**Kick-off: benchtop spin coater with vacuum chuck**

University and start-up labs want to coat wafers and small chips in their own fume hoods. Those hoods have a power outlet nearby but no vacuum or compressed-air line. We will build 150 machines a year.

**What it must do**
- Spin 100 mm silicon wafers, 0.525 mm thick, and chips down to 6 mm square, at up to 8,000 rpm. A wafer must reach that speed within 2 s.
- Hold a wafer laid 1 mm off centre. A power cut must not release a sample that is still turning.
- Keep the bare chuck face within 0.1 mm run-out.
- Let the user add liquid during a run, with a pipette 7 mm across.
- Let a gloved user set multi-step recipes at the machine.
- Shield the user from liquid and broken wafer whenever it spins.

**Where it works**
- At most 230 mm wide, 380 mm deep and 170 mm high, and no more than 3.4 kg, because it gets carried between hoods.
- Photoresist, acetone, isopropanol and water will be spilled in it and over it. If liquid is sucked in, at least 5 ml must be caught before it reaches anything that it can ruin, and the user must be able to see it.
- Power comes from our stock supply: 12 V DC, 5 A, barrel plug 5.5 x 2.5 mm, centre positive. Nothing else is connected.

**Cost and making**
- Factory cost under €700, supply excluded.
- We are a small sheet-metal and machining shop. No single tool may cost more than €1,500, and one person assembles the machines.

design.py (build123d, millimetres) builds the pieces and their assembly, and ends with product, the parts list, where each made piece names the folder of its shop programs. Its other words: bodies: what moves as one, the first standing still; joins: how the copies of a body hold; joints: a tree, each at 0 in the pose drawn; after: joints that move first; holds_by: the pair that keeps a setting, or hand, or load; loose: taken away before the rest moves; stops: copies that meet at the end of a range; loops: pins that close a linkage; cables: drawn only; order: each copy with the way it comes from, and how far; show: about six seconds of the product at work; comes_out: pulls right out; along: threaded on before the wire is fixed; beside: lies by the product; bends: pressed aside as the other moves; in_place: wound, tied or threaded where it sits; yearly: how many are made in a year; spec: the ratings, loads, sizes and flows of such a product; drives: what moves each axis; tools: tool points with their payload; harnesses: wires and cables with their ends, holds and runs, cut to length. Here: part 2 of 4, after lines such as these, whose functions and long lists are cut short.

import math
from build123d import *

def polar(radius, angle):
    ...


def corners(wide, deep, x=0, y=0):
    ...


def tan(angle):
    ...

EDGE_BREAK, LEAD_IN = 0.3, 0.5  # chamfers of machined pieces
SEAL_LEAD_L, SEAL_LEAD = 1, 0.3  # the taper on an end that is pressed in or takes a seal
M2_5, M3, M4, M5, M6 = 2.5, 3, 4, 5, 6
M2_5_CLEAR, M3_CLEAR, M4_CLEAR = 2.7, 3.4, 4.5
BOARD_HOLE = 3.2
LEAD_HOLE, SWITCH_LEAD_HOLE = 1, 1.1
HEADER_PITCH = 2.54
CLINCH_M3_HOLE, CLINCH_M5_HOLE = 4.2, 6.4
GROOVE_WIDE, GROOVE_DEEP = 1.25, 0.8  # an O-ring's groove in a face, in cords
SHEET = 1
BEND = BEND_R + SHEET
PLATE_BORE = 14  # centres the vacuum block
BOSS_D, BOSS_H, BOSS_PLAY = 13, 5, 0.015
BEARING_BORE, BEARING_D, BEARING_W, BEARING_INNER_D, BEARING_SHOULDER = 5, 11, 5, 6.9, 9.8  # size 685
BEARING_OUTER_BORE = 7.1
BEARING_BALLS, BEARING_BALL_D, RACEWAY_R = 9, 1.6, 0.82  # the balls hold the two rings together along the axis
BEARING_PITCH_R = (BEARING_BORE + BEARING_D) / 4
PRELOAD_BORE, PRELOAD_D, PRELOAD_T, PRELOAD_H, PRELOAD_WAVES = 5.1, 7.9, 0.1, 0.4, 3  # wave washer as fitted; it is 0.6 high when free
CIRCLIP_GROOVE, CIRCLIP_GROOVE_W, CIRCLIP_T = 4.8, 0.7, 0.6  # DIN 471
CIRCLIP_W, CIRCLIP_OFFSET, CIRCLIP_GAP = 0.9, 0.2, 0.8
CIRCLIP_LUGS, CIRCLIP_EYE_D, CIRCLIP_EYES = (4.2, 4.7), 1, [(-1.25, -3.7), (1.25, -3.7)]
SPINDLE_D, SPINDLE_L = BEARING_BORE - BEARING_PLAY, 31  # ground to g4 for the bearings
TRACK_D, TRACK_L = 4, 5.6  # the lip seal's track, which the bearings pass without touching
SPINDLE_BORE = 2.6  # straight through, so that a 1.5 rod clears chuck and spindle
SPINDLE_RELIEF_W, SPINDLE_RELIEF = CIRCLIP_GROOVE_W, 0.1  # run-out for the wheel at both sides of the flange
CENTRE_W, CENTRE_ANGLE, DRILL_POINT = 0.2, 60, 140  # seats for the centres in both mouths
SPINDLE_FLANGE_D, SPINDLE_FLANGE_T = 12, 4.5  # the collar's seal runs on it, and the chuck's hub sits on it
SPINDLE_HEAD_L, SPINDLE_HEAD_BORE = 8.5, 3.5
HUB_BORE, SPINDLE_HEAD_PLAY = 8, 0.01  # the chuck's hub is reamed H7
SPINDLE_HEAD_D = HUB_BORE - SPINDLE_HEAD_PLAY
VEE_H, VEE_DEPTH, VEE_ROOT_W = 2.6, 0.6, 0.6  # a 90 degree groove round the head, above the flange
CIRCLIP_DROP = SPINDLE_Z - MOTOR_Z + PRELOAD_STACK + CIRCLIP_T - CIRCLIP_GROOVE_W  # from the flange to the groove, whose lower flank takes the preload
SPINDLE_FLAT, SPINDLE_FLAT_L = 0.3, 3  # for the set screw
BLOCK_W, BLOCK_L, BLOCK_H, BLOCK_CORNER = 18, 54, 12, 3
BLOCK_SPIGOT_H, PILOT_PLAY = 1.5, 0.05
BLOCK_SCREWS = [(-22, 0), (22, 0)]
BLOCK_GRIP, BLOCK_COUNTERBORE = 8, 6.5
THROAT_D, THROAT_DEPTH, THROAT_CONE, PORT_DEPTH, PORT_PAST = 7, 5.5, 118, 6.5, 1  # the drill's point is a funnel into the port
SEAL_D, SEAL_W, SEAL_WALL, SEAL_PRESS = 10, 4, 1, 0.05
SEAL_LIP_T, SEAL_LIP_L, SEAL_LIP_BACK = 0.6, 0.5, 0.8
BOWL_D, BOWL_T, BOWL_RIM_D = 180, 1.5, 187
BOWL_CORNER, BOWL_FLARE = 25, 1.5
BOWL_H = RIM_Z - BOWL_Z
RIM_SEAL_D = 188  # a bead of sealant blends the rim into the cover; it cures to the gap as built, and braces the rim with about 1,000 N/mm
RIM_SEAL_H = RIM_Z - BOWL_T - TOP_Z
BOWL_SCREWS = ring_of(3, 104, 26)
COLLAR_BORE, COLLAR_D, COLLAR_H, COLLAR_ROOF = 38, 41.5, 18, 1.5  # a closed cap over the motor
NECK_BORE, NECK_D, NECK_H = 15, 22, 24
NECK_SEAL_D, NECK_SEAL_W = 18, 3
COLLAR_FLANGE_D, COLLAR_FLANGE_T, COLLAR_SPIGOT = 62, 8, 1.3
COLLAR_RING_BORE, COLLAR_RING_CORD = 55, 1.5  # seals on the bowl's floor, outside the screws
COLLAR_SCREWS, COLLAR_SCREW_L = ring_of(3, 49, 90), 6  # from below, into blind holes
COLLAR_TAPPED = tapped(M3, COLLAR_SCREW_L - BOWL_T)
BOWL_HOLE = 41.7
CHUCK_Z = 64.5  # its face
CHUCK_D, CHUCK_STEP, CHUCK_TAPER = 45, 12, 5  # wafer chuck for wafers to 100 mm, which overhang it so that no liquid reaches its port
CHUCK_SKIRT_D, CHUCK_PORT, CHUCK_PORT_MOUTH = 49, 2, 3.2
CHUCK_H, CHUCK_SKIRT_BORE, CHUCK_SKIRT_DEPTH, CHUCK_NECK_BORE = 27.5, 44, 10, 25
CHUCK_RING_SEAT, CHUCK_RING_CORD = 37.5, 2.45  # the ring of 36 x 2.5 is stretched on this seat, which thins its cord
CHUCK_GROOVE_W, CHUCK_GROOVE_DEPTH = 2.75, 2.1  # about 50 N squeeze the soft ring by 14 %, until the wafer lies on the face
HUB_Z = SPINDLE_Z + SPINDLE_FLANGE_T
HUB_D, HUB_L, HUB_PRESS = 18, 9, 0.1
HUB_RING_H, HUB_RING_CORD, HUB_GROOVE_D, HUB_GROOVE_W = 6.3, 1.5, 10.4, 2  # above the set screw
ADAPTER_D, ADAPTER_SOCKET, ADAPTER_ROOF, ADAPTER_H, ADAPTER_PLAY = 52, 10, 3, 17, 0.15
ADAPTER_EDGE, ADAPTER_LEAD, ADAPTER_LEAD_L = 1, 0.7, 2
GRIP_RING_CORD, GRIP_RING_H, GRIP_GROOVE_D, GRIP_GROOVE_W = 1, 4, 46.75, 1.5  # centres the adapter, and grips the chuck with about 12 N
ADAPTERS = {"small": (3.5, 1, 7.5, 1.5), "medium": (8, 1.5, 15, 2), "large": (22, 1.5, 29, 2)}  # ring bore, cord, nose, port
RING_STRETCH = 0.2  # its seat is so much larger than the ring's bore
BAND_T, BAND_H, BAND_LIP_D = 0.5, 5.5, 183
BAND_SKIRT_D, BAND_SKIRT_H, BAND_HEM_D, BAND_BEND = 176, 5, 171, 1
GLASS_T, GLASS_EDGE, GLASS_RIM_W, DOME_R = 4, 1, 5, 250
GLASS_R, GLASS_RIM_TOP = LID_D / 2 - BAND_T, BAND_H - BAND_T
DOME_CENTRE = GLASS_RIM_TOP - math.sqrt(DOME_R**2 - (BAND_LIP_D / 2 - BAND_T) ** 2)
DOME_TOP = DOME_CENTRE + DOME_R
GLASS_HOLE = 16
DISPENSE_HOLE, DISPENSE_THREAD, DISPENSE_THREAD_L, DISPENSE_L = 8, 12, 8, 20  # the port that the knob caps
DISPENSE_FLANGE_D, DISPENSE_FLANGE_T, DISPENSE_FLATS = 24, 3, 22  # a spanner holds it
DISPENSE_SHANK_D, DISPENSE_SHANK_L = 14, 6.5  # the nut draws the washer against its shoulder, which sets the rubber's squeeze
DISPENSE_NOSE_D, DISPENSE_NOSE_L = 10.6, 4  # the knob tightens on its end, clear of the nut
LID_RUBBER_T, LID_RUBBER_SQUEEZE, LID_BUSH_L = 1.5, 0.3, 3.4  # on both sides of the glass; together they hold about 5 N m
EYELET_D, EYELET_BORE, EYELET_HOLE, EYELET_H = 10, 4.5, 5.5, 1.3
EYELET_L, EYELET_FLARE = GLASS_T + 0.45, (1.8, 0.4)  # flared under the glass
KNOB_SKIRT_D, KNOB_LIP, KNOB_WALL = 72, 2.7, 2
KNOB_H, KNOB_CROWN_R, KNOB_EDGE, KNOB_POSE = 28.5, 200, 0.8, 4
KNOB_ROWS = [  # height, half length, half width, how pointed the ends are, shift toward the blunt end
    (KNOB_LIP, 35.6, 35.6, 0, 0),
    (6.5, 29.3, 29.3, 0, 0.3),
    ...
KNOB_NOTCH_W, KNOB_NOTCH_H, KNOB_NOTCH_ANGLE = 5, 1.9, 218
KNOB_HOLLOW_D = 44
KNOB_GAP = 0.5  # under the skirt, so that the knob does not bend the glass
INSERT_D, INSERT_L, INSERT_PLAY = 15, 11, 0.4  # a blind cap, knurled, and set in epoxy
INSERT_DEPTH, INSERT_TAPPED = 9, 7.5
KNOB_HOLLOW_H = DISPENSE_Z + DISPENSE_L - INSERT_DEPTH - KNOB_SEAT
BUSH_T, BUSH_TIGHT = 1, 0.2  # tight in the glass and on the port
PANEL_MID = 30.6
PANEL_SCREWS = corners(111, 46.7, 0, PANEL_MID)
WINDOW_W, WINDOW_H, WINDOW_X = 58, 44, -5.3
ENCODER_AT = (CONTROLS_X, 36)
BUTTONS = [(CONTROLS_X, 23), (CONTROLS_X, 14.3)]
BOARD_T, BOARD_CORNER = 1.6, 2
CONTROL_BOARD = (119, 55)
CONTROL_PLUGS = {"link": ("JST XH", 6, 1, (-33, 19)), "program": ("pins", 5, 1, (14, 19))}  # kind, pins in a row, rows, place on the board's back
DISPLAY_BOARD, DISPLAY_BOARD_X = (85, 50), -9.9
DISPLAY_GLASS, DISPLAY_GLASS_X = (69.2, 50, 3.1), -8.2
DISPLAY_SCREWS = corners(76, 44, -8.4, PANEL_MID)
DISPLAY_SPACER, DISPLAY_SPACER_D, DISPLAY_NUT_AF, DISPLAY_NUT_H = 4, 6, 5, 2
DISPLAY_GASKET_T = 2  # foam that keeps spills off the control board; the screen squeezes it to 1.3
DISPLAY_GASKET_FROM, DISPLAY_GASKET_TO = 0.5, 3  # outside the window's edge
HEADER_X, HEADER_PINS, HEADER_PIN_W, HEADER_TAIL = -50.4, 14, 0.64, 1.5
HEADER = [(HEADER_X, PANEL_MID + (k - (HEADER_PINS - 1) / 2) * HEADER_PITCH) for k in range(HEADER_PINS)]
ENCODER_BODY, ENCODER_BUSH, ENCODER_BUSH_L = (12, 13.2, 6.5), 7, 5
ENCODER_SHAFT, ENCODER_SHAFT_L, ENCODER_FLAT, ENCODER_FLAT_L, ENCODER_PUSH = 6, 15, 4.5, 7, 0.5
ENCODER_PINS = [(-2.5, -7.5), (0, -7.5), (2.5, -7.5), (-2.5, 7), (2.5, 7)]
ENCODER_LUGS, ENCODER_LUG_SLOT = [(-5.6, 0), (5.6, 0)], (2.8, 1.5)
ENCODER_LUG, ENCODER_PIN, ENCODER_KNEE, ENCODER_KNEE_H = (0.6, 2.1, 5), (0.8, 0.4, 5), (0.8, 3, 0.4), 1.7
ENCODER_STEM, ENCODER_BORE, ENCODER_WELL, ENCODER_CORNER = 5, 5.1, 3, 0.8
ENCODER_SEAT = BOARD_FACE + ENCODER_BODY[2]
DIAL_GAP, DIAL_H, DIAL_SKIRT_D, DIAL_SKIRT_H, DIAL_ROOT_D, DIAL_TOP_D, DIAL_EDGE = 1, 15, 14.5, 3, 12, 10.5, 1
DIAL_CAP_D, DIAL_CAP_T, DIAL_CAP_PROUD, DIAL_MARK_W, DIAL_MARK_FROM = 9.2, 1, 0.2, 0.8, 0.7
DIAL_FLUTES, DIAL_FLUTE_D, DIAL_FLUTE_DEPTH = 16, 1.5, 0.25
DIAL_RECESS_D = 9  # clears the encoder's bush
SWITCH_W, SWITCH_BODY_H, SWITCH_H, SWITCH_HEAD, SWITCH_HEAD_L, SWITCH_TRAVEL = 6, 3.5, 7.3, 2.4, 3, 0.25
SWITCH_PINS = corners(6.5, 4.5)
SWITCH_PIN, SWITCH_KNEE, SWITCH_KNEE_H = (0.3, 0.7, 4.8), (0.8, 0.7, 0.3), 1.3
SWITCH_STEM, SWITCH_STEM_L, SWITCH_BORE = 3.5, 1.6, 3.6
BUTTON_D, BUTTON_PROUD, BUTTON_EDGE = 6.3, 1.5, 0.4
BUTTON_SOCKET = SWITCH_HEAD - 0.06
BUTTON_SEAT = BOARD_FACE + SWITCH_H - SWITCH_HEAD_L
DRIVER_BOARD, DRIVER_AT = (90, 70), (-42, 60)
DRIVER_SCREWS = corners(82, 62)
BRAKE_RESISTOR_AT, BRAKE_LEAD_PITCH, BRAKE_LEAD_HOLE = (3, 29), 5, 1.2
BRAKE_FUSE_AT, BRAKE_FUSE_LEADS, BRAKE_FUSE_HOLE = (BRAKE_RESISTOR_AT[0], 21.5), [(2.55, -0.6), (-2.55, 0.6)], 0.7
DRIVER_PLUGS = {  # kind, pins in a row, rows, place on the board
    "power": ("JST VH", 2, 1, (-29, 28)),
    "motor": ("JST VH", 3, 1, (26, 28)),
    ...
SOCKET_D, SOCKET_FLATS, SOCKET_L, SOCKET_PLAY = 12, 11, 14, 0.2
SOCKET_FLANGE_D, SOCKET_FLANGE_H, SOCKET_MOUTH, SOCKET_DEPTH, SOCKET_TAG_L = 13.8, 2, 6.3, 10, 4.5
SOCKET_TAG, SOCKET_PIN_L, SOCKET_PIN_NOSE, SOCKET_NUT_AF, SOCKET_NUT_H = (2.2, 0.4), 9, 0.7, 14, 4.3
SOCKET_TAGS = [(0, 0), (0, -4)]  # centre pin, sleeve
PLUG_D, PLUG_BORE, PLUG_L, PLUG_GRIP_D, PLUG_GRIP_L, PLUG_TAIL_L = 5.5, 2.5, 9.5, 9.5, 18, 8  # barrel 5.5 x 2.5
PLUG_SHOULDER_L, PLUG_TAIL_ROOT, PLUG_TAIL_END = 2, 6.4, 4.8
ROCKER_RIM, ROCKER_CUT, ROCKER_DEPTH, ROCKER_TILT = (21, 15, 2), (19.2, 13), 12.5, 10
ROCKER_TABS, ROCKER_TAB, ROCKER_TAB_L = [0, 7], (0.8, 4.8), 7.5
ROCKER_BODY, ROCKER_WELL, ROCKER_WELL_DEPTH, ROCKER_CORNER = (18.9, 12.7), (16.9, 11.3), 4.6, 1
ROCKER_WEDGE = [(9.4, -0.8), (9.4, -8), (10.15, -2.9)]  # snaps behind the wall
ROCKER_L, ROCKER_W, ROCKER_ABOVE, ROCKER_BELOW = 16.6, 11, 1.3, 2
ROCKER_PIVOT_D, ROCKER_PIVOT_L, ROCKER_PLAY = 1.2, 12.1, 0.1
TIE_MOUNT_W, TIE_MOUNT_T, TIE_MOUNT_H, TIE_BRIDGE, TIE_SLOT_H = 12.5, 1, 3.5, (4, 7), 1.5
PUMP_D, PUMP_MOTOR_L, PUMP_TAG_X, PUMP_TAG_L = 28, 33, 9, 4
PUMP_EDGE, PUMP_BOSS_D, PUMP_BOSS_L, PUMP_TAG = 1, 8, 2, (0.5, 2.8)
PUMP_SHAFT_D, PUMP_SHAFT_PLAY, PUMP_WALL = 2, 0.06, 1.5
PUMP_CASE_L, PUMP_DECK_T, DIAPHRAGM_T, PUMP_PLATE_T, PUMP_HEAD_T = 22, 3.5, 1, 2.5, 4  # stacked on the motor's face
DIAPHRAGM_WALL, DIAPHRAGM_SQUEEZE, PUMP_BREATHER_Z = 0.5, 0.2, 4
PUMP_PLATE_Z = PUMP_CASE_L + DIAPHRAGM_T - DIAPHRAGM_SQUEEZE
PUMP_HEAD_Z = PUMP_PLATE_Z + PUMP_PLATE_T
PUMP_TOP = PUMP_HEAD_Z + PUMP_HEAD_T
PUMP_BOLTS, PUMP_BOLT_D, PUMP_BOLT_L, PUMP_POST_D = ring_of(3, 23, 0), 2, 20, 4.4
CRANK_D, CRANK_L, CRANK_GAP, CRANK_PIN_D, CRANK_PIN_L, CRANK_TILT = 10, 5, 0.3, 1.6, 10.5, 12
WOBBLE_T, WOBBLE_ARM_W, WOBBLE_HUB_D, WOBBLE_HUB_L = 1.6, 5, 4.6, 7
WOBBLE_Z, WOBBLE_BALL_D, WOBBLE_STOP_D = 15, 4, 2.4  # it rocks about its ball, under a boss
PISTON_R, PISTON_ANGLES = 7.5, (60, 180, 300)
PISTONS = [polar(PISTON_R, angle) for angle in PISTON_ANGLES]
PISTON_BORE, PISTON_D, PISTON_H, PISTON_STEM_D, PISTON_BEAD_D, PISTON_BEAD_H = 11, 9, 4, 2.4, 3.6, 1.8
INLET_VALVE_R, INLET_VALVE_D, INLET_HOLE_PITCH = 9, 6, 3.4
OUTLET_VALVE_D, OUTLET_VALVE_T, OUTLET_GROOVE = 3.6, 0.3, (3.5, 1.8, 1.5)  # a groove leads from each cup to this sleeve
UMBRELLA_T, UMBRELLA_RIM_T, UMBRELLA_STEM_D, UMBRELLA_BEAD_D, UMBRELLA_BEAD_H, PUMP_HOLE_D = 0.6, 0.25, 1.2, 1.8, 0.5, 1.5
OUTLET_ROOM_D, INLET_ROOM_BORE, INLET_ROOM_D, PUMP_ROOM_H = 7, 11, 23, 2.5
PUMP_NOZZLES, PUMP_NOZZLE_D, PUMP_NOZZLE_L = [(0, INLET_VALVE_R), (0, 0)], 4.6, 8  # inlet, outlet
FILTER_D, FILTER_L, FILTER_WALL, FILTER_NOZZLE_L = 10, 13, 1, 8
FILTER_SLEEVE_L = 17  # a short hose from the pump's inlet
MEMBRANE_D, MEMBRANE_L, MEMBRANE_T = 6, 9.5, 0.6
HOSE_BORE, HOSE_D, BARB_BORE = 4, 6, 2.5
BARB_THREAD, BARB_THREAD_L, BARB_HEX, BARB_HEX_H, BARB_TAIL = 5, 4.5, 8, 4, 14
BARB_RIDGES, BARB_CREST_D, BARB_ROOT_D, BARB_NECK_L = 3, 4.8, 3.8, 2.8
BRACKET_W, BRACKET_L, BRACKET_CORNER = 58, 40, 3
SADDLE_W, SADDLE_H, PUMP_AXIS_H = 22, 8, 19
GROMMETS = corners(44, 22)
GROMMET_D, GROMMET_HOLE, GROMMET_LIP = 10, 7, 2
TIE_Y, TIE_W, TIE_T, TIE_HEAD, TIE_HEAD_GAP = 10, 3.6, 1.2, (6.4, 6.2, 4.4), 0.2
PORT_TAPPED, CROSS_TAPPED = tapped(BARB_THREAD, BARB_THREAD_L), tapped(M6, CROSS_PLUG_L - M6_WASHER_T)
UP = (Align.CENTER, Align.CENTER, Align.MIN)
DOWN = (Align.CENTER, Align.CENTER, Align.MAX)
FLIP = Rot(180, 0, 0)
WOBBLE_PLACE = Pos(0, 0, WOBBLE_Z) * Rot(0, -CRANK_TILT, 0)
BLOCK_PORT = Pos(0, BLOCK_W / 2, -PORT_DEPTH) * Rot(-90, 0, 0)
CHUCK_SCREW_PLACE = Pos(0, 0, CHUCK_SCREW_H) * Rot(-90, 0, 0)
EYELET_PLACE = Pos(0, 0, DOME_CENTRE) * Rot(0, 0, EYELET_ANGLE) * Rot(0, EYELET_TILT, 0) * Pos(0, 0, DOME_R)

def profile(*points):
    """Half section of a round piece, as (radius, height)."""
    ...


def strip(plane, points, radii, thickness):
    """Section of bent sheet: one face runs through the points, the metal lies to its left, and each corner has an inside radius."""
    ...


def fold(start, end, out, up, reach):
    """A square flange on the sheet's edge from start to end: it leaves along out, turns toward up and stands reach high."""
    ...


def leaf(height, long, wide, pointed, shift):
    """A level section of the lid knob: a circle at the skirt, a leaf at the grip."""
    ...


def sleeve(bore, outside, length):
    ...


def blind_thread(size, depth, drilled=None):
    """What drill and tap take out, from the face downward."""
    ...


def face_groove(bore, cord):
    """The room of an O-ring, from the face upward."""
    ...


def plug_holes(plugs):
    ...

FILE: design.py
def make_spindle():
    track, shaft, flange, head, top = TRACK_D / 2, SPINDLE_D / 2, SPINDLE_FLANGE_D / 2, SPINDLE_HEAD_D / 2, SPINDLE_FLANGE_T + SPINDLE_HEAD_L
    bore, mouth, seat, step = SPINDLE_BORE / 2, SPINDLE_HEAD_BORE / 2, CENTRE_W / tan(CENTRE_ANGLE / 2), TRACK_L - SPINDLE_L
    section = profile(
        (bore, seat - SPINDLE_L), (bore + CENTRE_W, -SPINDLE_L),
        (track - SEAL_LEAD, -SPINDLE_L), (track, SEAL_LEAD_L - SPINDLE_L),  # lead-in for the lip seal
        (track, step), (shaft - EDGE_BREAK / 2, step), (shaft, step + EDGE_BREAK / 2), (shaft, 0), (flange, 0),
        (flange, SPINDLE_FLANGE_T - SEAL_LEAD_L), (flange - LEAD_IN, SPINDLE_FLANGE_T),  # lead-in for the collar's seal
        (head, SPINDLE_FLANGE_T), (head, top - SEAL_LEAD_L), (head - LEAD_IN, top),  # lead-in for the hub's O-ring
        (mouth + CENTRE_W, top), (mouth, top - seat), (mouth, SPINDLE_FLANGE_T), (bore, SPINDLE_FLANGE_T - (mouth - bore) / tan(DRILL_POINT / 2)))
    with BuildPart() as spindle:
        revolve(section, Axis.Z)
        with BuildSketch(Plane.XZ):
            with Locations((CIRCLIP_GROOVE / 2, -CIRCLIP_DROP - CIRCLIP_GROOVE_W)):
                Rectangle(shaft, CIRCLIP_GROOVE_W, align=Align.MIN)
            with Locations((shaft - SPINDLE_RELIEF, -SPINDLE_RELIEF_W), (head - SPINDLE_RELIEF, SPINDLE_FLANGE_T)):
                Rectangle(shaft, SPINDLE_RELIEF_W, align=Align.MIN)
            with Locations((head, SPINDLE_FLANGE_T + VEE_H)):
                Trapezoid(VEE_ROOT_W + 4 * VEE_DEPTH, 2 * VEE_DEPTH, 45, rotation=90)
        revolve(axis=Axis.Z, mode=Mode.SUBTRACT)
        with Locations((shaft, 0, -BOSS_H / 2)):
            Box(2 * SPINDLE_FLAT, SPINDLE_D, SPINDLE_FLAT_L, mode=Mode.SUBTRACT)
    return spindle.part


def wave(radius):
    rise = (PRELOAD_H - PRELOAD_T) / 2
    return Edge.make_spline([(*polar(radius, angle), rise + polar(rise, PRELOAD_WAVES * angle)[0]) for angle in range(0, 360, 10)], periodic=True)


def make_bearing_inner_ring():
    with BuildPart() as ring:
        add(sleeve(BEARING_BORE, BEARING_INNER_D, BEARING_W))
        with Locations((0, 0, BEARING_W / 2)):
            Torus(BEARING_PITCH_R, RACEWAY_R, mode=Mode.SUBTRACT)
    return ring.part


def make_bearing_outer_ring():
    with BuildPart() as ring:
        add(sleeve(BEARING_OUTER_BORE, BEARING_D, BEARING_W))
        with Locations((0, 0, BEARING_W / 2)), PolarLocations(BEARING_PITCH_R, BEARING_BALLS):
            Sphere(BEARING_BALL_D / 2)
    return ring.part


def make_wave_washer():
    with BuildPart() as washer:
        extrude(Face.make_surface_from_curves(wave(PRELOAD_BORE / 2), wave(PRELOAD_D / 2)), amount=PRELOAD_T, dir=(0, 0, 1))
    return washer.part


def make_circlip():
    with BuildPart() as ring:
        with BuildSketch():
            with Locations((0, CIRCLIP_OFFSET)):
                Circle(CIRCLIP_GROOVE / 2 + CIRCLIP_W)
            Rectangle(*CIRCLIP_LUGS, align=(Align.CENTER, Align.MAX))
            Circle(CIRCLIP_GROOVE / 2, mode=Mode.SUBTRACT)
            Rectangle(CIRCLIP_GAP, SPINDLE_D, align=(Align.CENTER, Align.MAX), mode=Mode.SUBTRACT)
            with Locations(CIRCLIP_EYES):
                Circle(CIRCLIP_EYE_D / 2, mode=Mode.SUBTRACT)
        extrude(amount=CIRCLIP_T)
    return ring.part


def make_vacuum_block():
    """A plain elbow without a pocket: the air sweeps what runs down the spindle on to the trap's cup, where it shows."""
    throat = THROAT_D / 2
    funnel = profile((0, 0), (0, -THROAT_DEPTH - throat / tan(THROAT_CONE / 2)), (throat, -THROAT_DEPTH), (throat, 0))
    with BuildPart() as block:
        with BuildSketch():
            RectangleRounded(BLOCK_L, BLOCK_W, BLOCK_CORNER)
        extrude(amount=-BLOCK_H)
        Cylinder((PLATE_BORE - PILOT_PLAY) / 2, BLOCK_SPIGOT_H, align=UP)
        with Locations((0, 0, BLOCK_SPIGOT_H)):
            Hole(SEAL_D / 2, SEAL_W)
        chamfer(block.edges().group_by(Axis.Z)[-1], EDGE_BREAK)
        revolve(funnel, Axis.Z, mode=Mode.SUBTRACT)
        with Locations([Pos(x, y, -BLOCK_H) * FLIP for x, y in BLOCK_SCREWS]):
            CounterBoreHole(M3_CLEAR / 2, BLOCK_COUNTERBORE / 2, BLOCK_H - BLOCK_GRIP)
        add(BLOCK_PORT * blind_thread(BARB_THREAD, PORT_TAPPED, BLOCK_W / 2 + PORT_PAST), mode=Mode.SUBTRACT)
    return block.part


def make_lip_seal(track, seat, width):
    """Its open side faces up, toward the air or vapour that it holds back. The lip's spring is drawn as part of it"""
    shaft, outside, lip = track / 2, (seat + SEAL_PRESS) / 2, width - SEAL_LIP_BACK
    section = profile(
        (shaft + SEAL_LIP_T, 0), (outside, 0), (outside, width), (outside - SEAL_WALL, width), (outside - SEAL_WALL, SEAL_WALL),
        (shaft + SEAL_WALL, SEAL_WALL), (shaft + SEAL_LIP_T, lip), (shaft, lip), (shaft, lip - SEAL_LIP_L))
    with BuildPart() as seal:
        revolve(section, Axis.Z)
    return seal.part


# ======== Bowl
def make_bowl():
    inside = [(BOWL_RIM_D / 2, BOWL_H), (BOWL_D / 2, BOWL_H), (BOWL_D / 2, BOWL_T), (BOWL_HOLE / 2, BOWL_T)]
    with BuildPart() as bowl:
        revolve(strip(Plane.XZ, inside, [BOWL_FLARE, BOWL_CORNER], BOWL_T), Axis.Z)
        with Locations(BOWL_SCREWS + COLLAR_SCREWS):
            Hole(M3_CLEAR / 2)
    return bowl.part


def make_rim_seal():
    wall = BOWL_D / 2 + BOWL_T
    with BuildPart() as bead:
        with BuildSketch(Plane.XZ) as section:
            Polygon((wall, 0), (RIM_SEAL_D / 2, 0), (BOWL_RIM_D / 2, RIM_SEAL_H), (wall, RIM_SEAL_H), align=None)
            fillet(section.vertices().sort_by_distance((wall, RIM_SEAL_H))[0], BOWL_FLARE)
        revolve(axis=Axis.Z)
    return bead.part


def make_drip_collar():
    """With the O-ring under its flange and the seal in its neck it shuts the bowl off from motor and case."""
    with BuildPart() as collar:
        Cylinder(COLLAR_FLANGE_D / 2, COLLAR_FLANGE_T, align=UP)
        chamfer(collar.edges().group_by(Axis.Z)[-1], EDGE_BREAK)
        with Locations((0, 0, -COLLAR_SPIGOT)):
            Cylinder(COLLAR_D / 2, COLLAR_SPIGOT + COLLAR_H, align=UP)
        chamfer(collar.edges().group_by(Axis.Z)[-1], EDGE_BREAK)
        Cylinder(NECK_D / 2, NECK_H, align=UP)
        Hole(COLLAR_BORE / 2, COLLAR_H - COLLAR_ROOF)
        with Locations((0, 0, NECK_H)):
            CounterBoreHole(NECK_BORE / 2, NECK_SEAL_D / 2, NECK_SEAL_W)
        chamfer(collar.edges().group_by(Axis.Z)[0] + collar.edges().group_by(Axis.Z)[-1], EDGE_BREAK)
        with Locations(COLLAR_SCREWS):
            add(FLIP * blind_thread(M3, COLLAR_TAPPED), mode=Mode.SUBTRACT)
        add(face_groove(COLLAR_RING_BORE, COLLAR_RING_CORD), mode=Mode.SUBTRACT)
    return collar.part


# ======== Chuck
def make_chuck():
    face, skirt = CHUCK_D / 2, CHUCK_SKIRT_D / 2
    section = profile((0, -CHUCK_H), (skirt, -CHUCK_H), (skirt, -CHUCK_STEP - CHUCK_TAPER), (face, -CHUCK_STEP), (face, 0), (0, 0))
    with BuildPart() as chuck:
        revolve(section, Axis.Z)
        with Locations((0, 0, -CHUCK_H)):
            Hole(CHUCK_SKIRT_BORE / 2, CHUCK_SKIRT_DEPTH)
        chamfer(chuck.edges().group_by(Axis.Z)[0] + chuck.edges().group_by(Axis.Z)[-1], EDGE_BREAK)
        CounterSinkHole(CHUCK_PORT / 2, CHUCK_PORT_MOUTH / 2, counter_sink_angle=90)
        with Locations((0, 0, HUB_Z - CHUCK_Z)):
            Cylinder(CHUCK_NECK_BORE / 2, CHUCK_H, align=DOWN, mode=Mode.SUBTRACT)
            with Locations(FLIP):
                CounterSinkHole(HUB_D / 2, HUB_D / 2 + LEAD_IN, HUB_L, 90)
            with Locations(CHUCK_SCREW_PLACE):
                Cylinder(M3_CLEAR / 2, CHUCK_D, align=UP, mode=Mode.SUBTRACT)  # for the key; what it takes out balances the screw
        with BuildSketch():
            Circle(CHUCK_RING_SEAT / 2 + CHUCK_GROOVE_W)
            Circle(CHUCK_RING_SEAT / 2, mode=Mode.SUBTRACT)
        extrude(amount=-CHUCK_GROOVE_DEPTH, mode=Mode.SUBTRACT)
    return chuck.part

def make_chuck_hub():
    bore, outside = HUB_BORE / 2, (HUB_D + HUB_PRESS) / 2
    section = profile((bore, 0), (outside, 0), (outside, HUB_L - SEAL_LEAD_L), (outside - SEAL_LEAD, HUB_L), (bore, HUB_L))
    with BuildPart() as hub:
        revolve(section, Axis.Z)
        chamfer(hub.edges().group_by(Axis.Z)[0] + hub.edges().group_by(Axis.Z)[-1].sort_by(SortBy.LENGTH)[:1], EDGE_BREAK)
        with Locations((0, 0, HUB_RING_H)):
            Cylinder(HUB_GROOVE_D / 2, HUB_GROOVE_W, mode=Mode.SUBTRACT)
        with Locations(CHUCK_SCREW_PLACE):
            Cylinder(M3 / 2, HUB_D, align=UP, mode=Mode.SUBTRACT)  # tapped
    return hub.part


def adapter(bore, cord, nose, port):
    """A cap that is pushed over the chuck, grips it with an O-ring of its own and narrows the suction to a smaller ring."""
    socket = (CHUCK_D + ADAPTER_PLAY) / 2
    with BuildPart() as cap:
        Cylinder(ADAPTER_D / 2, ADAPTER_SOCKET + ADAPTER_ROOF, align=UP)
        chamfer(cap.edges().group_by(Axis.Z)[-1], ADAPTER_EDGE)
        Cylinder(nose / 2, ADAPTER_H, align=UP)
        chamfer(cap.edges().group_by(Axis.Z)[0], LEAD_IN)
        Hole(socket, ADAPTER_SOCKET)
        Cone(socket + ADAPTER_LEAD, socket, ADAPTER_LEAD_L, align=UP, mode=Mode.SUBTRACT)
        with Locations((0, 0, GRIP_RING_H)):
            Cylinder(GRIP_GROOVE_D / 2, GRIP_GROOVE_W, mode=Mode.SUBTRACT)
        Hole(port / 2)
        with BuildSketch(Plane.XY.offset(ADAPTER_H)):
            Circle((bore + RING_STRETCH) / 2 + GROOVE_WIDE * cord)
            Circle((bore + RING_STRETCH) / 2, mode=Mode.SUBTRACT)
        extrude(amount=-GROOVE_DEEP * cord, mode=Mode.SUBTRACT)
    return cap.part


def make_small_adapter():
    return adapter(*ADAPTERS["small"])


def make_medium_adapter():
    return adapter(*ADAPTERS["medium"])


def make_large_adapter():
    return adapter(*ADAPTERS["large"])


def make_o_ring(bore, cord):
    with BuildPart() as ring:
        Torus((bore + cord) / 2, cord / 2)
    return ring.part


# ======== Lid
def glass_section():
    inner = GLASS_R - GLASS_RIM_W
    with BuildSketch(Plane.XZ) as section:
        with Locations((0, DOME_CENTRE)):
            Circle(DOME_R)
            Circle(DOME_R - GLASS_T, mode=Mode.SUBTRACT)
            Rectangle(BAND_LIP_D / 2, 2 * DOME_R, align=Align.MIN, mode=Mode.INTERSECT)
        Polygon((inner, BAND_T), (GLASS_R, BAND_T), (GLASS_R, GLASS_RIM_TOP), (inner - GLASS_T, GLASS_RIM_TOP), align=None)  # the rim
        fillet(section.vertices().group_by(Axis.X)[-1], GLASS_EDGE)
    return section.sketch


def make_lid_glass():
    with BuildPart() as glass:
        revolve(glass_section(), Axis.Z)
        with Locations((0, 0, DOME_TOP)):
            Hole(GLASS_HOLE / 2, 2 * GLASS_T)
        with Locations(EYELET_PLACE):
            Hole(EYELET_HOLE / 2, 2 * GLASS_T)
    return glass.part


def make_lid_band():
    """Its lip is rolled over the glass, its ledge lies on the bowl's rim, and its skirt centres it."""
    skirt, hem = BAND_SKIRT_D / 2 - BAND_T, BAND_T - BAND_SKIRT_H
    inside = [(BAND_LIP_D / 2, GLASS_RIM_TOP), (GLASS_R, GLASS_RIM_TOP), (GLASS_R, BAND_T), (skirt, BAND_T), (skirt, hem), (BAND_HEM_D / 2, hem)]
    with BuildPart() as band:
        revolve(strip(Plane.XZ, inside, [GLASS_EDGE, GLASS_EDGE, BAND_BEND, BAND_BEND], BAND_T), Axis.Z)
    return band.part


def make_vent_eyelet():
    with BuildPart() as eyelet:
        with BuildSketch(Plane.XZ):
            with Locations(((EYELET_D + EYELET_BORE) / 4, 0)):
                Ellipse((EYELET_D - EYELET_BORE) / 4, EYELET_H)
            Rectangle(EYELET_D, 2 * EYELET_H, align=Align.MIN, mode=Mode.INTERSECT)
            with Locations((EYELET_BORE / 2, -EYELET_L)):
                Rectangle((EYELET_HOLE - EYELET_BORE) / 2, EYELET_L, align=Align.MIN)
                Rectangle(*EYELET_FLARE, align=Align.MIN)
        revolve(axis=Axis.Z)
    return eyelet.part


def make_lid_knob():
    skirt = KNOB_SKIRT_D / 2
    seat = KNOB_WALL * skirt / math.sqrt(DOME_R**2 - skirt**2)  # the lip's underside follows the dome
    hollow = profile(
        (0, -1), (skirt + KNOB_WALL, -1), (skirt + KNOB_WALL, KNOB_GAP - seat), (skirt - KNOB_WALL, KNOB_GAP + seat), (skirt - KNOB_WALL, KNOB_LIP / 2),
        (KNOB_HOLLOW_D / 2, KNOB_HOLLOW_H), (0, KNOB_HOLLOW_H))
    with BuildPart() as knob:
        Cylinder(skirt, KNOB_LIP, align=UP)
        loft([leaf(*row) for row in KNOB_ROWS])
        with Locations(Pos(0, 0, KNOB_H - KNOB_CROWN_R) * Rot(90, 0, 0)):
            Sphere(KNOB_CROWN_R, mode=Mode.INTERSECT)
        revolve(hollow, Axis.Z, mode=Mode.SUBTRACT)
        with Locations((0, 0, KNOB_HOLLOW_H)):
            Hole((INSERT_D + INSERT_PLAY) / 2, INSERT_L)
        with PolarLocations(skirt, 1, KNOB_NOTCH_ANGLE):
            Box(4 * KNOB_WALL, KNOB_NOTCH_W, 2 * KNOB_NOTCH_H, mode=Mode.SUBTRACT)  # drains the skirt
        fillet(knob.faces().filter_by(GeomType.SPHERE).edges(), KNOB_EDGE)
    return knob.part


def make_knob_insert():
    outside = INSERT_D / 2
    section = profile((0, 0), (outside, 0), (outside, INSERT_L - SEAL_LEAD_L), (outside - SEAL_LEAD, INSERT_L), (0, INSERT_L))
    with BuildPart() as insert:
        revolve(section, Axis.Z)
        add(FLIP * blind_thread(DISPENSE_THREAD, INSERT_TAPPED, INSERT_DEPTH), mode=Mode.SUBTRACT)
        chamfer(insert.edges().group_by(Axis.Z)[0], EDGE_BREAK)
    return insert.part


def make_dispense_port():
    """It stays in the glass when the knob is unscrewed, and a pipette goes through it."""
    with BuildPart() as port:
        Cylinder(DISPENSE_FLANGE_D / 2, DISPENSE_FLANGE_T, align=DOWN)
        Cylinder(DISPENSE_SHANK_D / 2, DISPENSE_SHANK_L, align=UP)
        Cylinder(DISPENSE_THREAD / 2, DISPENSE_L - DISPENSE_NOSE_L, align=UP)
        chamfer(port.edges().group_by(Axis.Z)[-1], (DISPENSE_THREAD - DISPENSE_NOSE_D) / 2)
        Cylinder(DISPENSE_NOSE_D / 2, DISPENSE_L, align=UP)
        with Locations((0, 0, DISPENSE_L)):
            CounterSinkHole(DISPENSE_HOLE / 2, DISPENSE_HOLE / 2 + EDGE_BREAK, counter_sink_angle=90)
        chamfer(port.edges().group_by(Axis.Z)[0], EDGE_BREAK)
        Box(2 * DISPENSE_FLANGE_D, DISPENSE_FLATS, 4 * DISPENSE_L, mode=Mode.INTERSECT)
    return port.part


def make_lid_bush():
    with BuildPart() as bush:
        Cylinder(DISPENSE_FLANGE_D / 2, LID_RUBBER_T, align=UP)
        Cylinder((GLASS_HOLE + BUSH_TIGHT) / 2, LID_RUBBER_T + LID_BUSH_L, align=UP)
        Hole((DISPENSE_SHANK_D - BUSH_TIGHT) / 2)
    return bush.part


# ======== Controls
def make_control_board():
    with BuildPart() as board:
        with BuildSketch():
            RectangleRounded(*CONTROL_BOARD, BOARD_CORNER)
            add(plug_holes(CONTROL_PLUGS), mode=Mode.SUBTRACT)
            with Locations((0, -PANEL_MID)):
                with Locations(PANEL_SCREWS):
                    Circle(BOARD_HOLE / 2, mode=Mode.SUBTRACT)
                with Locations(DISPLAY_SCREWS):
                    Circle(M2_5_CLEAR / 2, mode=Mode.SUBTRACT)
                with Locations(HEADER):
                    Circle(LEAD_HOLE / 2, mode=Mode.SUBTRACT)
                with Locations(BUTTONS), Locations(SWITCH_PINS):
                    Circle(SWITCH_LEAD_HOLE / 2, mode=Mode.SUBTRACT)
                with Locations(ENCODER_AT):
                    with Locations(ENCODER_PINS):
                        Circle(LEAD_HOLE / 2, mode=Mode.SUBTRACT)
                    with Locations(ENCODER_LUGS):
                        SlotOverall(*ENCODER_LUG_SLOT, rotation=90, mode=Mode.SUBTRACT)
        extrude(amount=BOARD_T)
    return board.part


def make_display_board():
    with BuildPart() as module:
        with Locations((DISPLAY_BOARD_X, 0)):
            Box(*DISPLAY_BOARD, BOARD_T, align=UP)
        with Locations((HEADER_X, 0)):
            Box(HEADER_PITCH, HEADER_PINS * HEADER_PITCH, HEADER_PITCH, align=DOWN)
        with Locations((0, -PANEL_MID)):
            with Locations(HEADER):
                Box(HEADER_PIN_W, HEADER_PIN_W, DISPLAY_SPACER + BOARD_T + HEADER_TAIL, align=DOWN)
            with Locations(DISPLAY_SCREWS):
                Hole(M2_5_CLEAR / 2)
    return module.part


def make_display_screen():
    with BuildPart() as screen:
        Box(*DISPLAY_GLASS, align=UP)
    return screen.part


def make_display_gasket():
    with BuildPart() as frame:
        with BuildSketch():
            RectangleRounded(WINDOW_W + 2 * DISPLAY_GASKET_TO, WINDOW_H + 2 * DISPLAY_GASKET_TO, BOARD_CORNER)
            Rectangle(WINDOW_W + 2 * DISPLAY_GASKET_FROM, WINDOW_H + 2 * DISPLAY_GASKET_FROM, mode=Mode.SUBTRACT)
        extrude(amount=DISPLAY_GASKET_T)
    return frame.part


def make_encoder_body():
    with BuildPart() as body:
        Box(*ENCODER_BODY, align=DOWN)
        chamfer(body.edges().filter_by(Axis.Z), ENCODER_CORNER)
        with Locations((0, 0, ENCODER_KNEE_H - ENCODER_BODY[2])):
            with Locations(ENCODER_LUGS):
                Box(*ENCODER_LUG, align=DOWN)
            with Locations(ENCODER_PINS):
                Box(*ENCODER_PIN, align=DOWN)
            with Locations([(x, y - math.copysign(ENCODER_KNEE[1] - ENCODER_PIN[1], y) / 2) for x, y in ENCODER_PINS]):
                Box(*ENCODER_KNEE, align=DOWN)
        Cylinder(ENCODER_BUSH / 2, ENCODER_BUSH_L, align=UP)
        with Locations((0, 0, ENCODER_BUSH_L)):
            Hole(ENCODER_BORE / 2, ENCODER_BUSH_L + ENCODER_WELL)
    return body.part


def make_encoder_shaft():
    shoulder = ENCODER_BUSH_L + ENCODER_PUSH
    with BuildPart() as shaft:
        with Locations((0, 0, shoulder)):
            Cylinder(ENCODER_STEM / 2, ENCODER_BUSH_L + ENCODER_WELL - (ENCODER_BORE - ENCODER_STEM), align=DOWN)
            Cylinder(ENCODER_SHAFT / 2, ENCODER_SHAFT_L - shoulder, align=UP)
        chamfer(shaft.edges().group_by(Axis.Z)[-1], LEAD_IN)
        with Locations((0, ENCODER_FLAT, ENCODER_SHAFT_L)):
            Box(ENCODER_SHAFT, ENCODER_SHAFT, ENCODER_FLAT_L, align=DOWN, mode=Mode.SUBTRACT)
    return shaft.part


def make_control_knob():
    depth = ENCODER_SEAT + ENCODER_SHAFT_L - DIAL_GAP
    lean = math.degrees(math.atan2(DIAL_TOP_D - DIAL_ROOT_D, 2 * DIAL_H))
    with BuildPart() as knob:
        Cone(DIAL_ROOT_D / 2, DIAL_TOP_D / 2, DIAL_H, align=UP)
        with PolarLocations((DIAL_ROOT_D + DIAL_FLUTE_D) / 2 - DIAL_FLUTE_DEPTH, DIAL_FLUTES):
            Cylinder(DIAL_FLUTE_D / 2, 3 * DIAL_H, rotation=(0, lean, 0), mode=Mode.SUBTRACT)
        Cylinder(DIAL_SKIRT_D / 2, DIAL_SKIRT_H, align=UP)
        fillet(knob.edges().group_by(SortBy.LENGTH)[-1].sort_by(Axis.Z)[-1], DIAL_EDGE)
        with Locations((0, 0, DIAL_H)):
            Hole(DIAL_CAP_D / 2, DIAL_CAP_T)
        Hole(DIAL_RECESS_D / 2, depth - ENCODER_FLAT_L + ENCODER_PUSH)
        with BuildSketch():
            Circle(ENCODER_SHAFT / 2)
            with Locations((0, ENCODER_FLAT)):
                Rectangle(ENCODER_SHAFT, ENCODER_SHAFT, mode=Mode.SUBTRACT)
        extrude(amount=depth, mode=Mode.SUBTRACT)
    return knob.part


def make_control_knob_cap():
    with BuildPart() as cap:
        Cylinder(DIAL_CAP_D / 2, DIAL_CAP_T + DIAL_CAP_PROUD, align=UP)
        with Locations((0, DIAL_CAP_D / 2 + DIAL_MARK_FROM)):
            Box(DIAL_MARK_W, DIAL_CAP_D, 4 * DIAL_CAP_T, mode=Mode.SUBTRACT)  # the pointer
    return cap.part


def make_switch_body():
    with BuildPart() as body:
        Box(SWITCH_W, SWITCH_W, SWITCH_BODY_H, align=UP)
        with Locations((0, 0, SWITCH_BODY_H)):
            Hole(SWITCH_BORE / 2, SWITCH_STEM_L / 2 + SWITCH_TRAVEL)
        with Locations([(x, y, SWITCH_KNEE_H) for x, y in SWITCH_PINS]):
            Box(*SWITCH_PIN, align=DOWN)
        with Locations([(x - math.copysign(SWITCH_KNEE[0] - SWITCH_PIN[0], x) / 2, y, SWITCH_KNEE_H) for x, y in SWITCH_PINS]):
            Box(*SWITCH_KNEE, align=DOWN)
    return body.part


def make_switch_plunger():
    with BuildPart() as plunger:
        with Locations((0, 0, SWITCH_H - SWITCH_HEAD_L)):
            Cylinder(SWITCH_STEM / 2, SWITCH_STEM_L, align=DOWN)
            Box(SWITCH_HEAD, SWITCH_HEAD, SWITCH_HEAD_L, align=UP)
    return plunger.part


def make_button_cap():
    with BuildPart() as cap:
        Cylinder(BUTTON_D / 2, BUTTON_PROUD - BUTTON_SEAT, align=UP)
        fillet(cap.edges().group_by(Axis.Z)[-1], BUTTON_EDGE)
        Box(BUTTON_SOCKET, BUTTON_SOCKET, SWITCH_HEAD_L, align=UP, mode=Mode.SUBTRACT)
    return cap.part


# ======== Driver board and inlet
def make_driver_board():
    with BuildPart() as board:
        with BuildSketch():
            RectangleRounded(*DRIVER_BOARD, BOARD_CORNER)
            add(plug_holes(DRIVER_PLUGS), mode=Mode.SUBTRACT)
            with Locations(BRAKE_RESISTOR_AT), GridLocations(BRAKE_LEAD_PITCH, 0, 2, 1):
                Circle(BRAKE_LEAD_HOLE / 2, mode=Mode.SUBTRACT)
            with Locations(BRAKE_FUSE_AT), Locations(BRAKE_FUSE_LEADS):
                Circle(BRAKE_FUSE_HOLE / 2, mode=Mode.SUBTRACT)
            with Locations(DRIVER_SCREWS):
                Circle(BOARD_HOLE / 2, mode=Mode.SUBTRACT)
        extrude(amount=BOARD_T)
    return board.part


def make_socket_body():
    with BuildPart() as body:
        Cylinder(SOCKET_D / 2, SOCKET_L, align=DOWN)
        Box(2 * SOCKET_D, SOCKET_FLATS, 2 * SOCKET_L, mode=Mode.INTERSECT)
        Cylinder(SOCKET_FLANGE_D / 2, SOCKET_FLANGE_H, align=UP)
        chamfer(body.edges().group_by(Axis.Z)[-1], LEAD_IN)
        with Locations((0, 0, SOCKET_FLANGE_H)):
            Hole(SOCKET_MOUTH / 2, SOCKET_DEPTH)
    return body.part


def make_socket_contacts():
    with BuildPart() as metal:
        with Locations((0, 0, SOCKET_FLANGE_H - SOCKET_DEPTH)):
            Cylinder(PLUG_BORE / 2, SOCKET_PIN_L, align=UP)
        fillet(metal.edges().group_by(Axis.Z)[-1], SOCKET_PIN_NOSE)
        with Locations([(x, y, -SOCKET_L) for x, y in SOCKET_TAGS]):
            Box(*SOCKET_TAG, SOCKET_TAG_L, align=DOWN)
    return metal.part


def make_power_plug():
    end = PLUG_GRIP_L + PLUG_TAIL_L
    section = profile(
        (0, 0), (PLUG_BORE / 2, 0), (PLUG_BORE / 2, -PLUG_L), (PLUG_D / 2, -PLUG_L), (PLUG_D / 2, 0), (PLUG_GRIP_D / 2, 0),
        (PLUG_GRIP_D / 2, PLUG_GRIP_L - PLUG_SHOULDER_L), (PLUG_TAIL_ROOT / 2, PLUG_GRIP_L), (PLUG_TAIL_END / 2, end), (0, end))
    with BuildPart() as plug:
        revolve(section, Axis.Z)
    return plug.part


def make_rocker_housing():
    with BuildPart() as housing:
        Box(*ROCKER_RIM, align=UP)
        fillet(housing.edges().filter_by(Axis.Z), ROCKER_CORNER)
        chamfer(housing.edges().group_by(Axis.Z)[-1], LEAD_IN)
        Box(*ROCKER_BODY, ROCKER_DEPTH, align=DOWN)
        with BuildSketch(Plane.XZ):
            Polygon(*ROCKER_WEDGE, align=None)
            mirror(about=Plane.YZ)
        extrude(amount=ROCKER_W / 4, both=True)
        with Locations((0, 0, -ROCKER_WELL_DEPTH)):
            Box(*ROCKER_WELL, ROCKER_DEPTH, align=UP, mode=Mode.SUBTRACT)
        with Locations(Pos(0, 0, ROCKER_RIM[2] / 2) * Rot(90, 0, 0)):
            Cylinder((ROCKER_PIVOT_D + ROCKER_PLAY) / 2, ROCKER_PIVOT_L + ROCKER_PLAY, mode=Mode.SUBTRACT)
        with Locations([(x, 0, -ROCKER_DEPTH) for x in ROCKER_TABS]):
            Box(*ROCKER_TAB, ROCKER_TAB_L, align=DOWN)
    return housing.part


def make_rocker():
    reach = ROCKER_L / 2
    tip = ROCKER_ABOVE + reach * tan(ROCKER_TILT)
    with BuildPart() as rocker:
        with BuildSketch(Plane.XZ):
            Circle(reach)
            Polygon((0, ROCKER_ABOVE), (-reach, tip), (-reach, -ROCKER_BELOW), (reach, -ROCKER_BELOW), (reach, tip), align=None, mode=Mode.INTERSECT)
        extrude(amount=ROCKER_W / 2, both=True)
        Cylinder(ROCKER_PIVOT_D / 2, ROCKER_PIVOT_L, rotation=(90, 0, 0))
    return rocker.part


def make_tie_mount():
    with BuildPart() as mount:
        Box(TIE_MOUNT_W, TIE_MOUNT_W, TIE_MOUNT_T, align=UP)
        Box(*TIE_BRIDGE, TIE_MOUNT_H, align=UP)
        with Locations((0, 0, TIE_MOUNT_T)):
            Box(TIE_MOUNT_W, TIE_W, TIE_SLOT_H, align=UP, mode=Mode.SUBTRACT)
    return mount.part


# ======== Vacuum supply
def make_pump_bracket():
    edge = BRACKET_L / 2 - BEND
    with BuildPart() as bracket:
        with BuildSketch():
            RectangleRounded(BRACKET_W, 2 * edge, BRACKET_CORNER)
            with Locations(GROMMETS):
                Circle(GROMMET_HOLE / 2, mode=Mode.SUBTRACT)
            with Locations(corners(PUMP_D + TIE_T, 2 * TIE_Y)):
                RectangleRounded(TIE_T + 1, TIE_W + 1, 0.5, mode=Mode.SUBTRACT)
        extrude(amount=SHEET)
        for side in (-1, 1):
            add(fold((-SADDLE_W / 2, side * edge, 0), (SADDLE_W / 2, side * edge, 0), (0, side, 0), (0, 0, 1), SADDLE_H))
        with Locations(Pos(0, 0, PUMP_AXIS_H) * Rot(90, 0, 0)):
            Hole(PUMP_D / 2)
    return bracket.part


def make_pump_motor():
    with BuildPart() as can:
        Cylinder(PUMP_D / 2, PUMP_MOTOR_L, align=DOWN)  # can, magnets and armature as one
        fillet(can.edges().group_by(Axis.Z)[0], PUMP_EDGE)
        with Locations((0, 0, -PUMP_MOTOR_L)):
            Cylinder(PUMP_BOSS_D / 2, PUMP_BOSS_L, align=DOWN)
            with GridLocations(2 * PUMP_TAG_X, 0, 2, 1):
                Box(*PUMP_TAG, PUMP_TAG_L, align=DOWN)
        Hole((PUMP_SHAFT_D + PUMP_SHAFT_PLAY) / 2, PUMP_MOTOR_L)
    return can.part


def make_pump_crank():
    """The motor's shaft with the hub and tilted pin that rock the wobble plate."""
    with BuildPart() as crank:
        with Locations((0, 0, PUMP_WALL + CRANK_GAP)):
            Cylinder(PUMP_SHAFT_D / 2, PUMP_MOTOR_L + PUMP_WALL, align=DOWN)
            Cylinder(CRANK_D / 2, CRANK_L, align=UP)
        with Locations(WOBBLE_PLACE * Pos(0, 0, -WOBBLE_T)):
            Cylinder(CRANK_PIN_D / 2, CRANK_PIN_L, align=DOWN)
    return crank.part


def make_wobble_plate():
    with BuildPart() as plate:
        with BuildSketch():
            for angle in PISTON_ANGLES:
                SlotCenterPoint(polar(PISTON_R / 2, angle), polar(PISTON_R, angle), WOBBLE_ARM_W)
        extrude(amount=WOBBLE_T / 2, both=True)
        Cylinder(WOBBLE_HUB_D / 2, WOBBLE_HUB_L, align=DOWN)
        Sphere(WOBBLE_BALL_D / 2)
        with Locations(PISTONS):
            Hole(PISTON_STEM_D / 2)
        with Locations((0, 0, -WOBBLE_T)):
            Cylinder((CRANK_PIN_D + PUMP_SHAFT_PLAY) / 2, WOBBLE_HUB_L, align=DOWN, mode=Mode.SUBTRACT)
    return plate.part


def crank_room(height):
    with BuildSketch(Plane.XY.offset(height)) as room:
        Circle(PUMP_D / 2 - PUMP_WALL)
        with Locations(PUMP_BOLTS):
            Circle(PUMP_POST_D / 2, mode=Mode.SUBTRACT)
    return room.sketch


def pump_layer(start, end):
    with BuildPart() as layer:
        with BuildSketch(Plane.XY.offset(start)):
            Circle(PUMP_D / 2)
            with Locations(PUMP_BOLTS):
                Circle(PUMP_BOLT_D / 2, mode=Mode.SUBTRACT)
        extrude(amount=end - start)
    return layer.part


def make_pump_case():
    with BuildPart() as case:
        add(pump_layer(0, WOBBLE_Z))
        extrude(crank_room(PUMP_WALL), amount=WOBBLE_Z, mode=Mode.SUBTRACT)
        Hole(PUMP_BOSS_D / 2)
        with Locations(Pos(0, PUMP_D / 2, PUMP_BREATHER_Z) * Rot(90, 0, 0)):
            Hole(PUMP_HOLE_D / 2, 2 * PUMP_WALL)  # vents the room behind the cups
    return case.part


def make_pump_cylinders():
    deck = PUMP_CASE_L - PUMP_DECK_T
    with BuildPart() as block:
        add(pump_layer(WOBBLE_Z, PUMP_CASE_L))
        extrude(crank_room(deck), amount=-deck, mode=Mode.SUBTRACT)
        with Locations(PISTONS):
            Cylinder(PISTON_BORE / 2, PUMP_CASE_L, align=UP, mode=Mode.SUBTRACT)
        with Locations((0, 0, deck)):
            Cylinder(WOBBLE_STOP_D / 2, deck - WOBBLE_Z - (WOBBLE_BALL_D + PUMP_SHAFT_PLAY) / 2, align=DOWN)  # keeps suction from lifting the plate
    return block.part

def make_pump_diaphragm():
    """Three cups on one sheet; the stem of each is buttoned into an arm of the wobble plate. The thin sleeve in the middle is the outlet valve."""
    crown = Plane(WOBBLE_PLACE).offset(PISTON_H)
    piston = profile(
        (0, PISTON_H), (PISTON_D / 2, PISTON_H), (PISTON_BEAD_D / 2, WOBBLE_T / 2), (PISTON_STEM_D / 2, WOBBLE_T / 2), (PISTON_STEM_D / 2, -WOBBLE_T / 2),
        (PISTON_BEAD_D / 2, -WOBBLE_T / 2), (PISTON_STEM_D / 4, -WOBBLE_T / 2 - PISTON_BEAD_H), (0, -WOBBLE_T / 2 - PISTON_BEAD_H))
    with BuildPart() as plunger:
        revolve(piston, Axis.Z)
    with BuildPart() as diaphragm:
        add(pump_layer(PUMP_CASE_L, PUMP_CASE_L + DIAPHRAGM_T))
        with Locations((0, 0, PUMP_PLATE_Z)):
            add(sleeve(OUTLET_VALVE_D - 2 * OUTLET_VALVE_T, OUTLET_VALVE_D, PUMP_PLATE_T))
            with Locations(PISTONS):
                Hole(PISTON_BORE / 2 - DIAPHRAGM_WALL)
        for centre in PISTONS:
            for wall, mode in ((0, Mode.ADD), (DIAPHRAGM_WALL, Mode.SUBTRACT)):
                for plane, diameter in ((crown, PISTON_D), (Plane.XY.offset(PUMP_CASE_L), PISTON_BORE)):
                    with BuildSketch(plane), Locations(centre):
                        Circle(diameter / 2 - wall)
                loft(ruled=True, mode=mode)
        with Locations(WOBBLE_PLACE), Locations(PISTONS):
            add(plunger.part)
    return diaphragm.part


def make_pump_valve_plate():
    with BuildPart() as plate:
        add(pump_layer(PUMP_PLATE_Z, PUMP_HEAD_Z))
        with BuildSketch(Plane.XY.offset(PUMP_PLATE_Z)):
            Circle(OUTLET_VALVE_D / 2)
            with PolarLocations(INLET_VALVE_R, len(PISTONS), PISTON_ANGLES[0]):
                Circle(UMBRELLA_STEM_D / 2)
                with GridLocations(0, INLET_HOLE_PITCH, 1, 2):
                    Circle(PUMP_HOLE_D / 2)
        extrude(amount=PUMP_PLATE_T, mode=Mode.SUBTRACT)
        with Locations((0, 0, PUMP_PLATE_Z)), PolarLocations(0, len(PISTONS), PISTON_ANGLES[0]):
            Box(*OUTLET_GROOVE, align=(Align.MIN, Align.CENTER, Align.MIN), mode=Mode.SUBTRACT)
    return plate.part


def make_inlet_valve():
    """An umbrella whose rim lies over two holes in the valve plate, and lifts when the cup draws."""
    stem, tip = UMBRELLA_STEM_D / 2, -PUMP_PLATE_T - UMBRELLA_BEAD_H
    section = profile(
        (0, UMBRELLA_T), (stem, UMBRELLA_T), (INLET_VALVE_D / 2, UMBRELLA_RIM_T), (INLET_VALVE_D / 2, 0), (stem, 0), (stem, -PUMP_PLATE_T),
        (UMBRELLA_BEAD_D / 2, -PUMP_PLATE_T), (stem, tip), (0, tip))
    with BuildPart() as valve:
        revolve(section, Axis.Z)
    return valve.part


def make_pump_head():
    """The inlet room is a ring round the outlet room."""
    with BuildPart() as head:
        add(pump_layer(PUMP_HEAD_Z, PUMP_TOP))
        chamfer(head.faces().sort_by(Axis.Z)[-1].outer_wire().edges(), LEAD_IN)
        with BuildSketch(Plane.XY.offset(PUMP_HEAD_Z)):
            Circle(INLET_ROOM_D / 2)
            Circle(INLET_ROOM_BORE / 2, mode=Mode.SUBTRACT)
            with Locations(PUMP_BOLTS):
                Circle(PUMP_POST_D / 2, mode=Mode.SUBTRACT)
            Circle(OUTLET_ROOM_D / 2)
        extrude(amount=PUMP_ROOM_H, mode=Mode.SUBTRACT)
        with Locations((0, 0, PUMP_TOP)), Locations(PUMP_NOZZLES):
            Cone(PUMP_NOZZLE_D / 2, HOSE_BORE / 2, PUMP_NOZZLE_L, align=UP)
            Hole(BARB_BORE / 2, PUMP_NOZZLE_L)
    return head.part


def make_intake_filter():
    """It stops the mist that passes the trap."""
    with BuildPart() as shell:
        Cylinder(FILTER_D / 2, FILTER_L / 2, align=UP)
        chamfer(shell.edges().group_by(Axis.Z)[-1], LEAD_IN)
        Cylinder(HOSE_BORE / 2, (FILTER_L + FILTER_NOZZLE_L) / 2, align=UP)
        with Locations((0, 0, (FILTER_L + FILTER_NOZZLE_L) / 2)):
            Cone(BARB_CREST_D / 2, BARB_ROOT_D / 2, FILTER_NOZZLE_L / 2, align=UP)
        mirror(about=Plane.XY)
        Hole(BARB_BORE / 2)
        Cylinder(FILTER_D / 2 - FILTER_WALL, FILTER_L - 2 * FILTER_WALL, mode=Mode.SUBTRACT)
    return shell.part


def make_filter_sleeve():
    return sleeve(HOSE_BORE, HOSE_D, FILTER_SLEEVE_L)


def make_filter_membrane():
    with BuildPart() as thimble:
        Cylinder(MEMBRANE_D / 2, MEMBRANE_L, align=UP)
        Hole(MEMBRANE_D / 2 - MEMBRANE_T, MEMBRANE_L - MEMBRANE_T)
    return thimble.part


def make_pump_tie():
    with BuildPart() as tie:
        with BuildSketch(Plane.XZ):
            for grown, mode in ((TIE_T, Mode.ADD), (0, Mode.SUBTRACT)):
                Circle(PUMP_D / 2 + grown, mode=mode)
                Rectangle(PUMP_D + 2 * grown, PUMP_AXIS_H + grown, align=(Align.CENTER, Align.MAX), mode=mode)
        extrude(amount=TIE_W / 2, both=True)
        with Locations((0, 0, PUMP_D / 2 + TIE_HEAD_GAP)):
            Box(*TIE_HEAD, align=UP)
    return tie.part


def make_grommet():
    with BuildPart() as grommet:
        with Locations((0, 0, 0), (0, 0, GROMMET_LIP + SHEET)):
            Cylinder(GROMMET_D / 2, GROMMET_LIP, align=UP)
        Cylinder(GROMMET_HOLE / 2, 2 * GROMMET_LIP + SHEET, align=UP)
        Hole(CLINCH_M3_HOLE / 2)
    return grommet.part
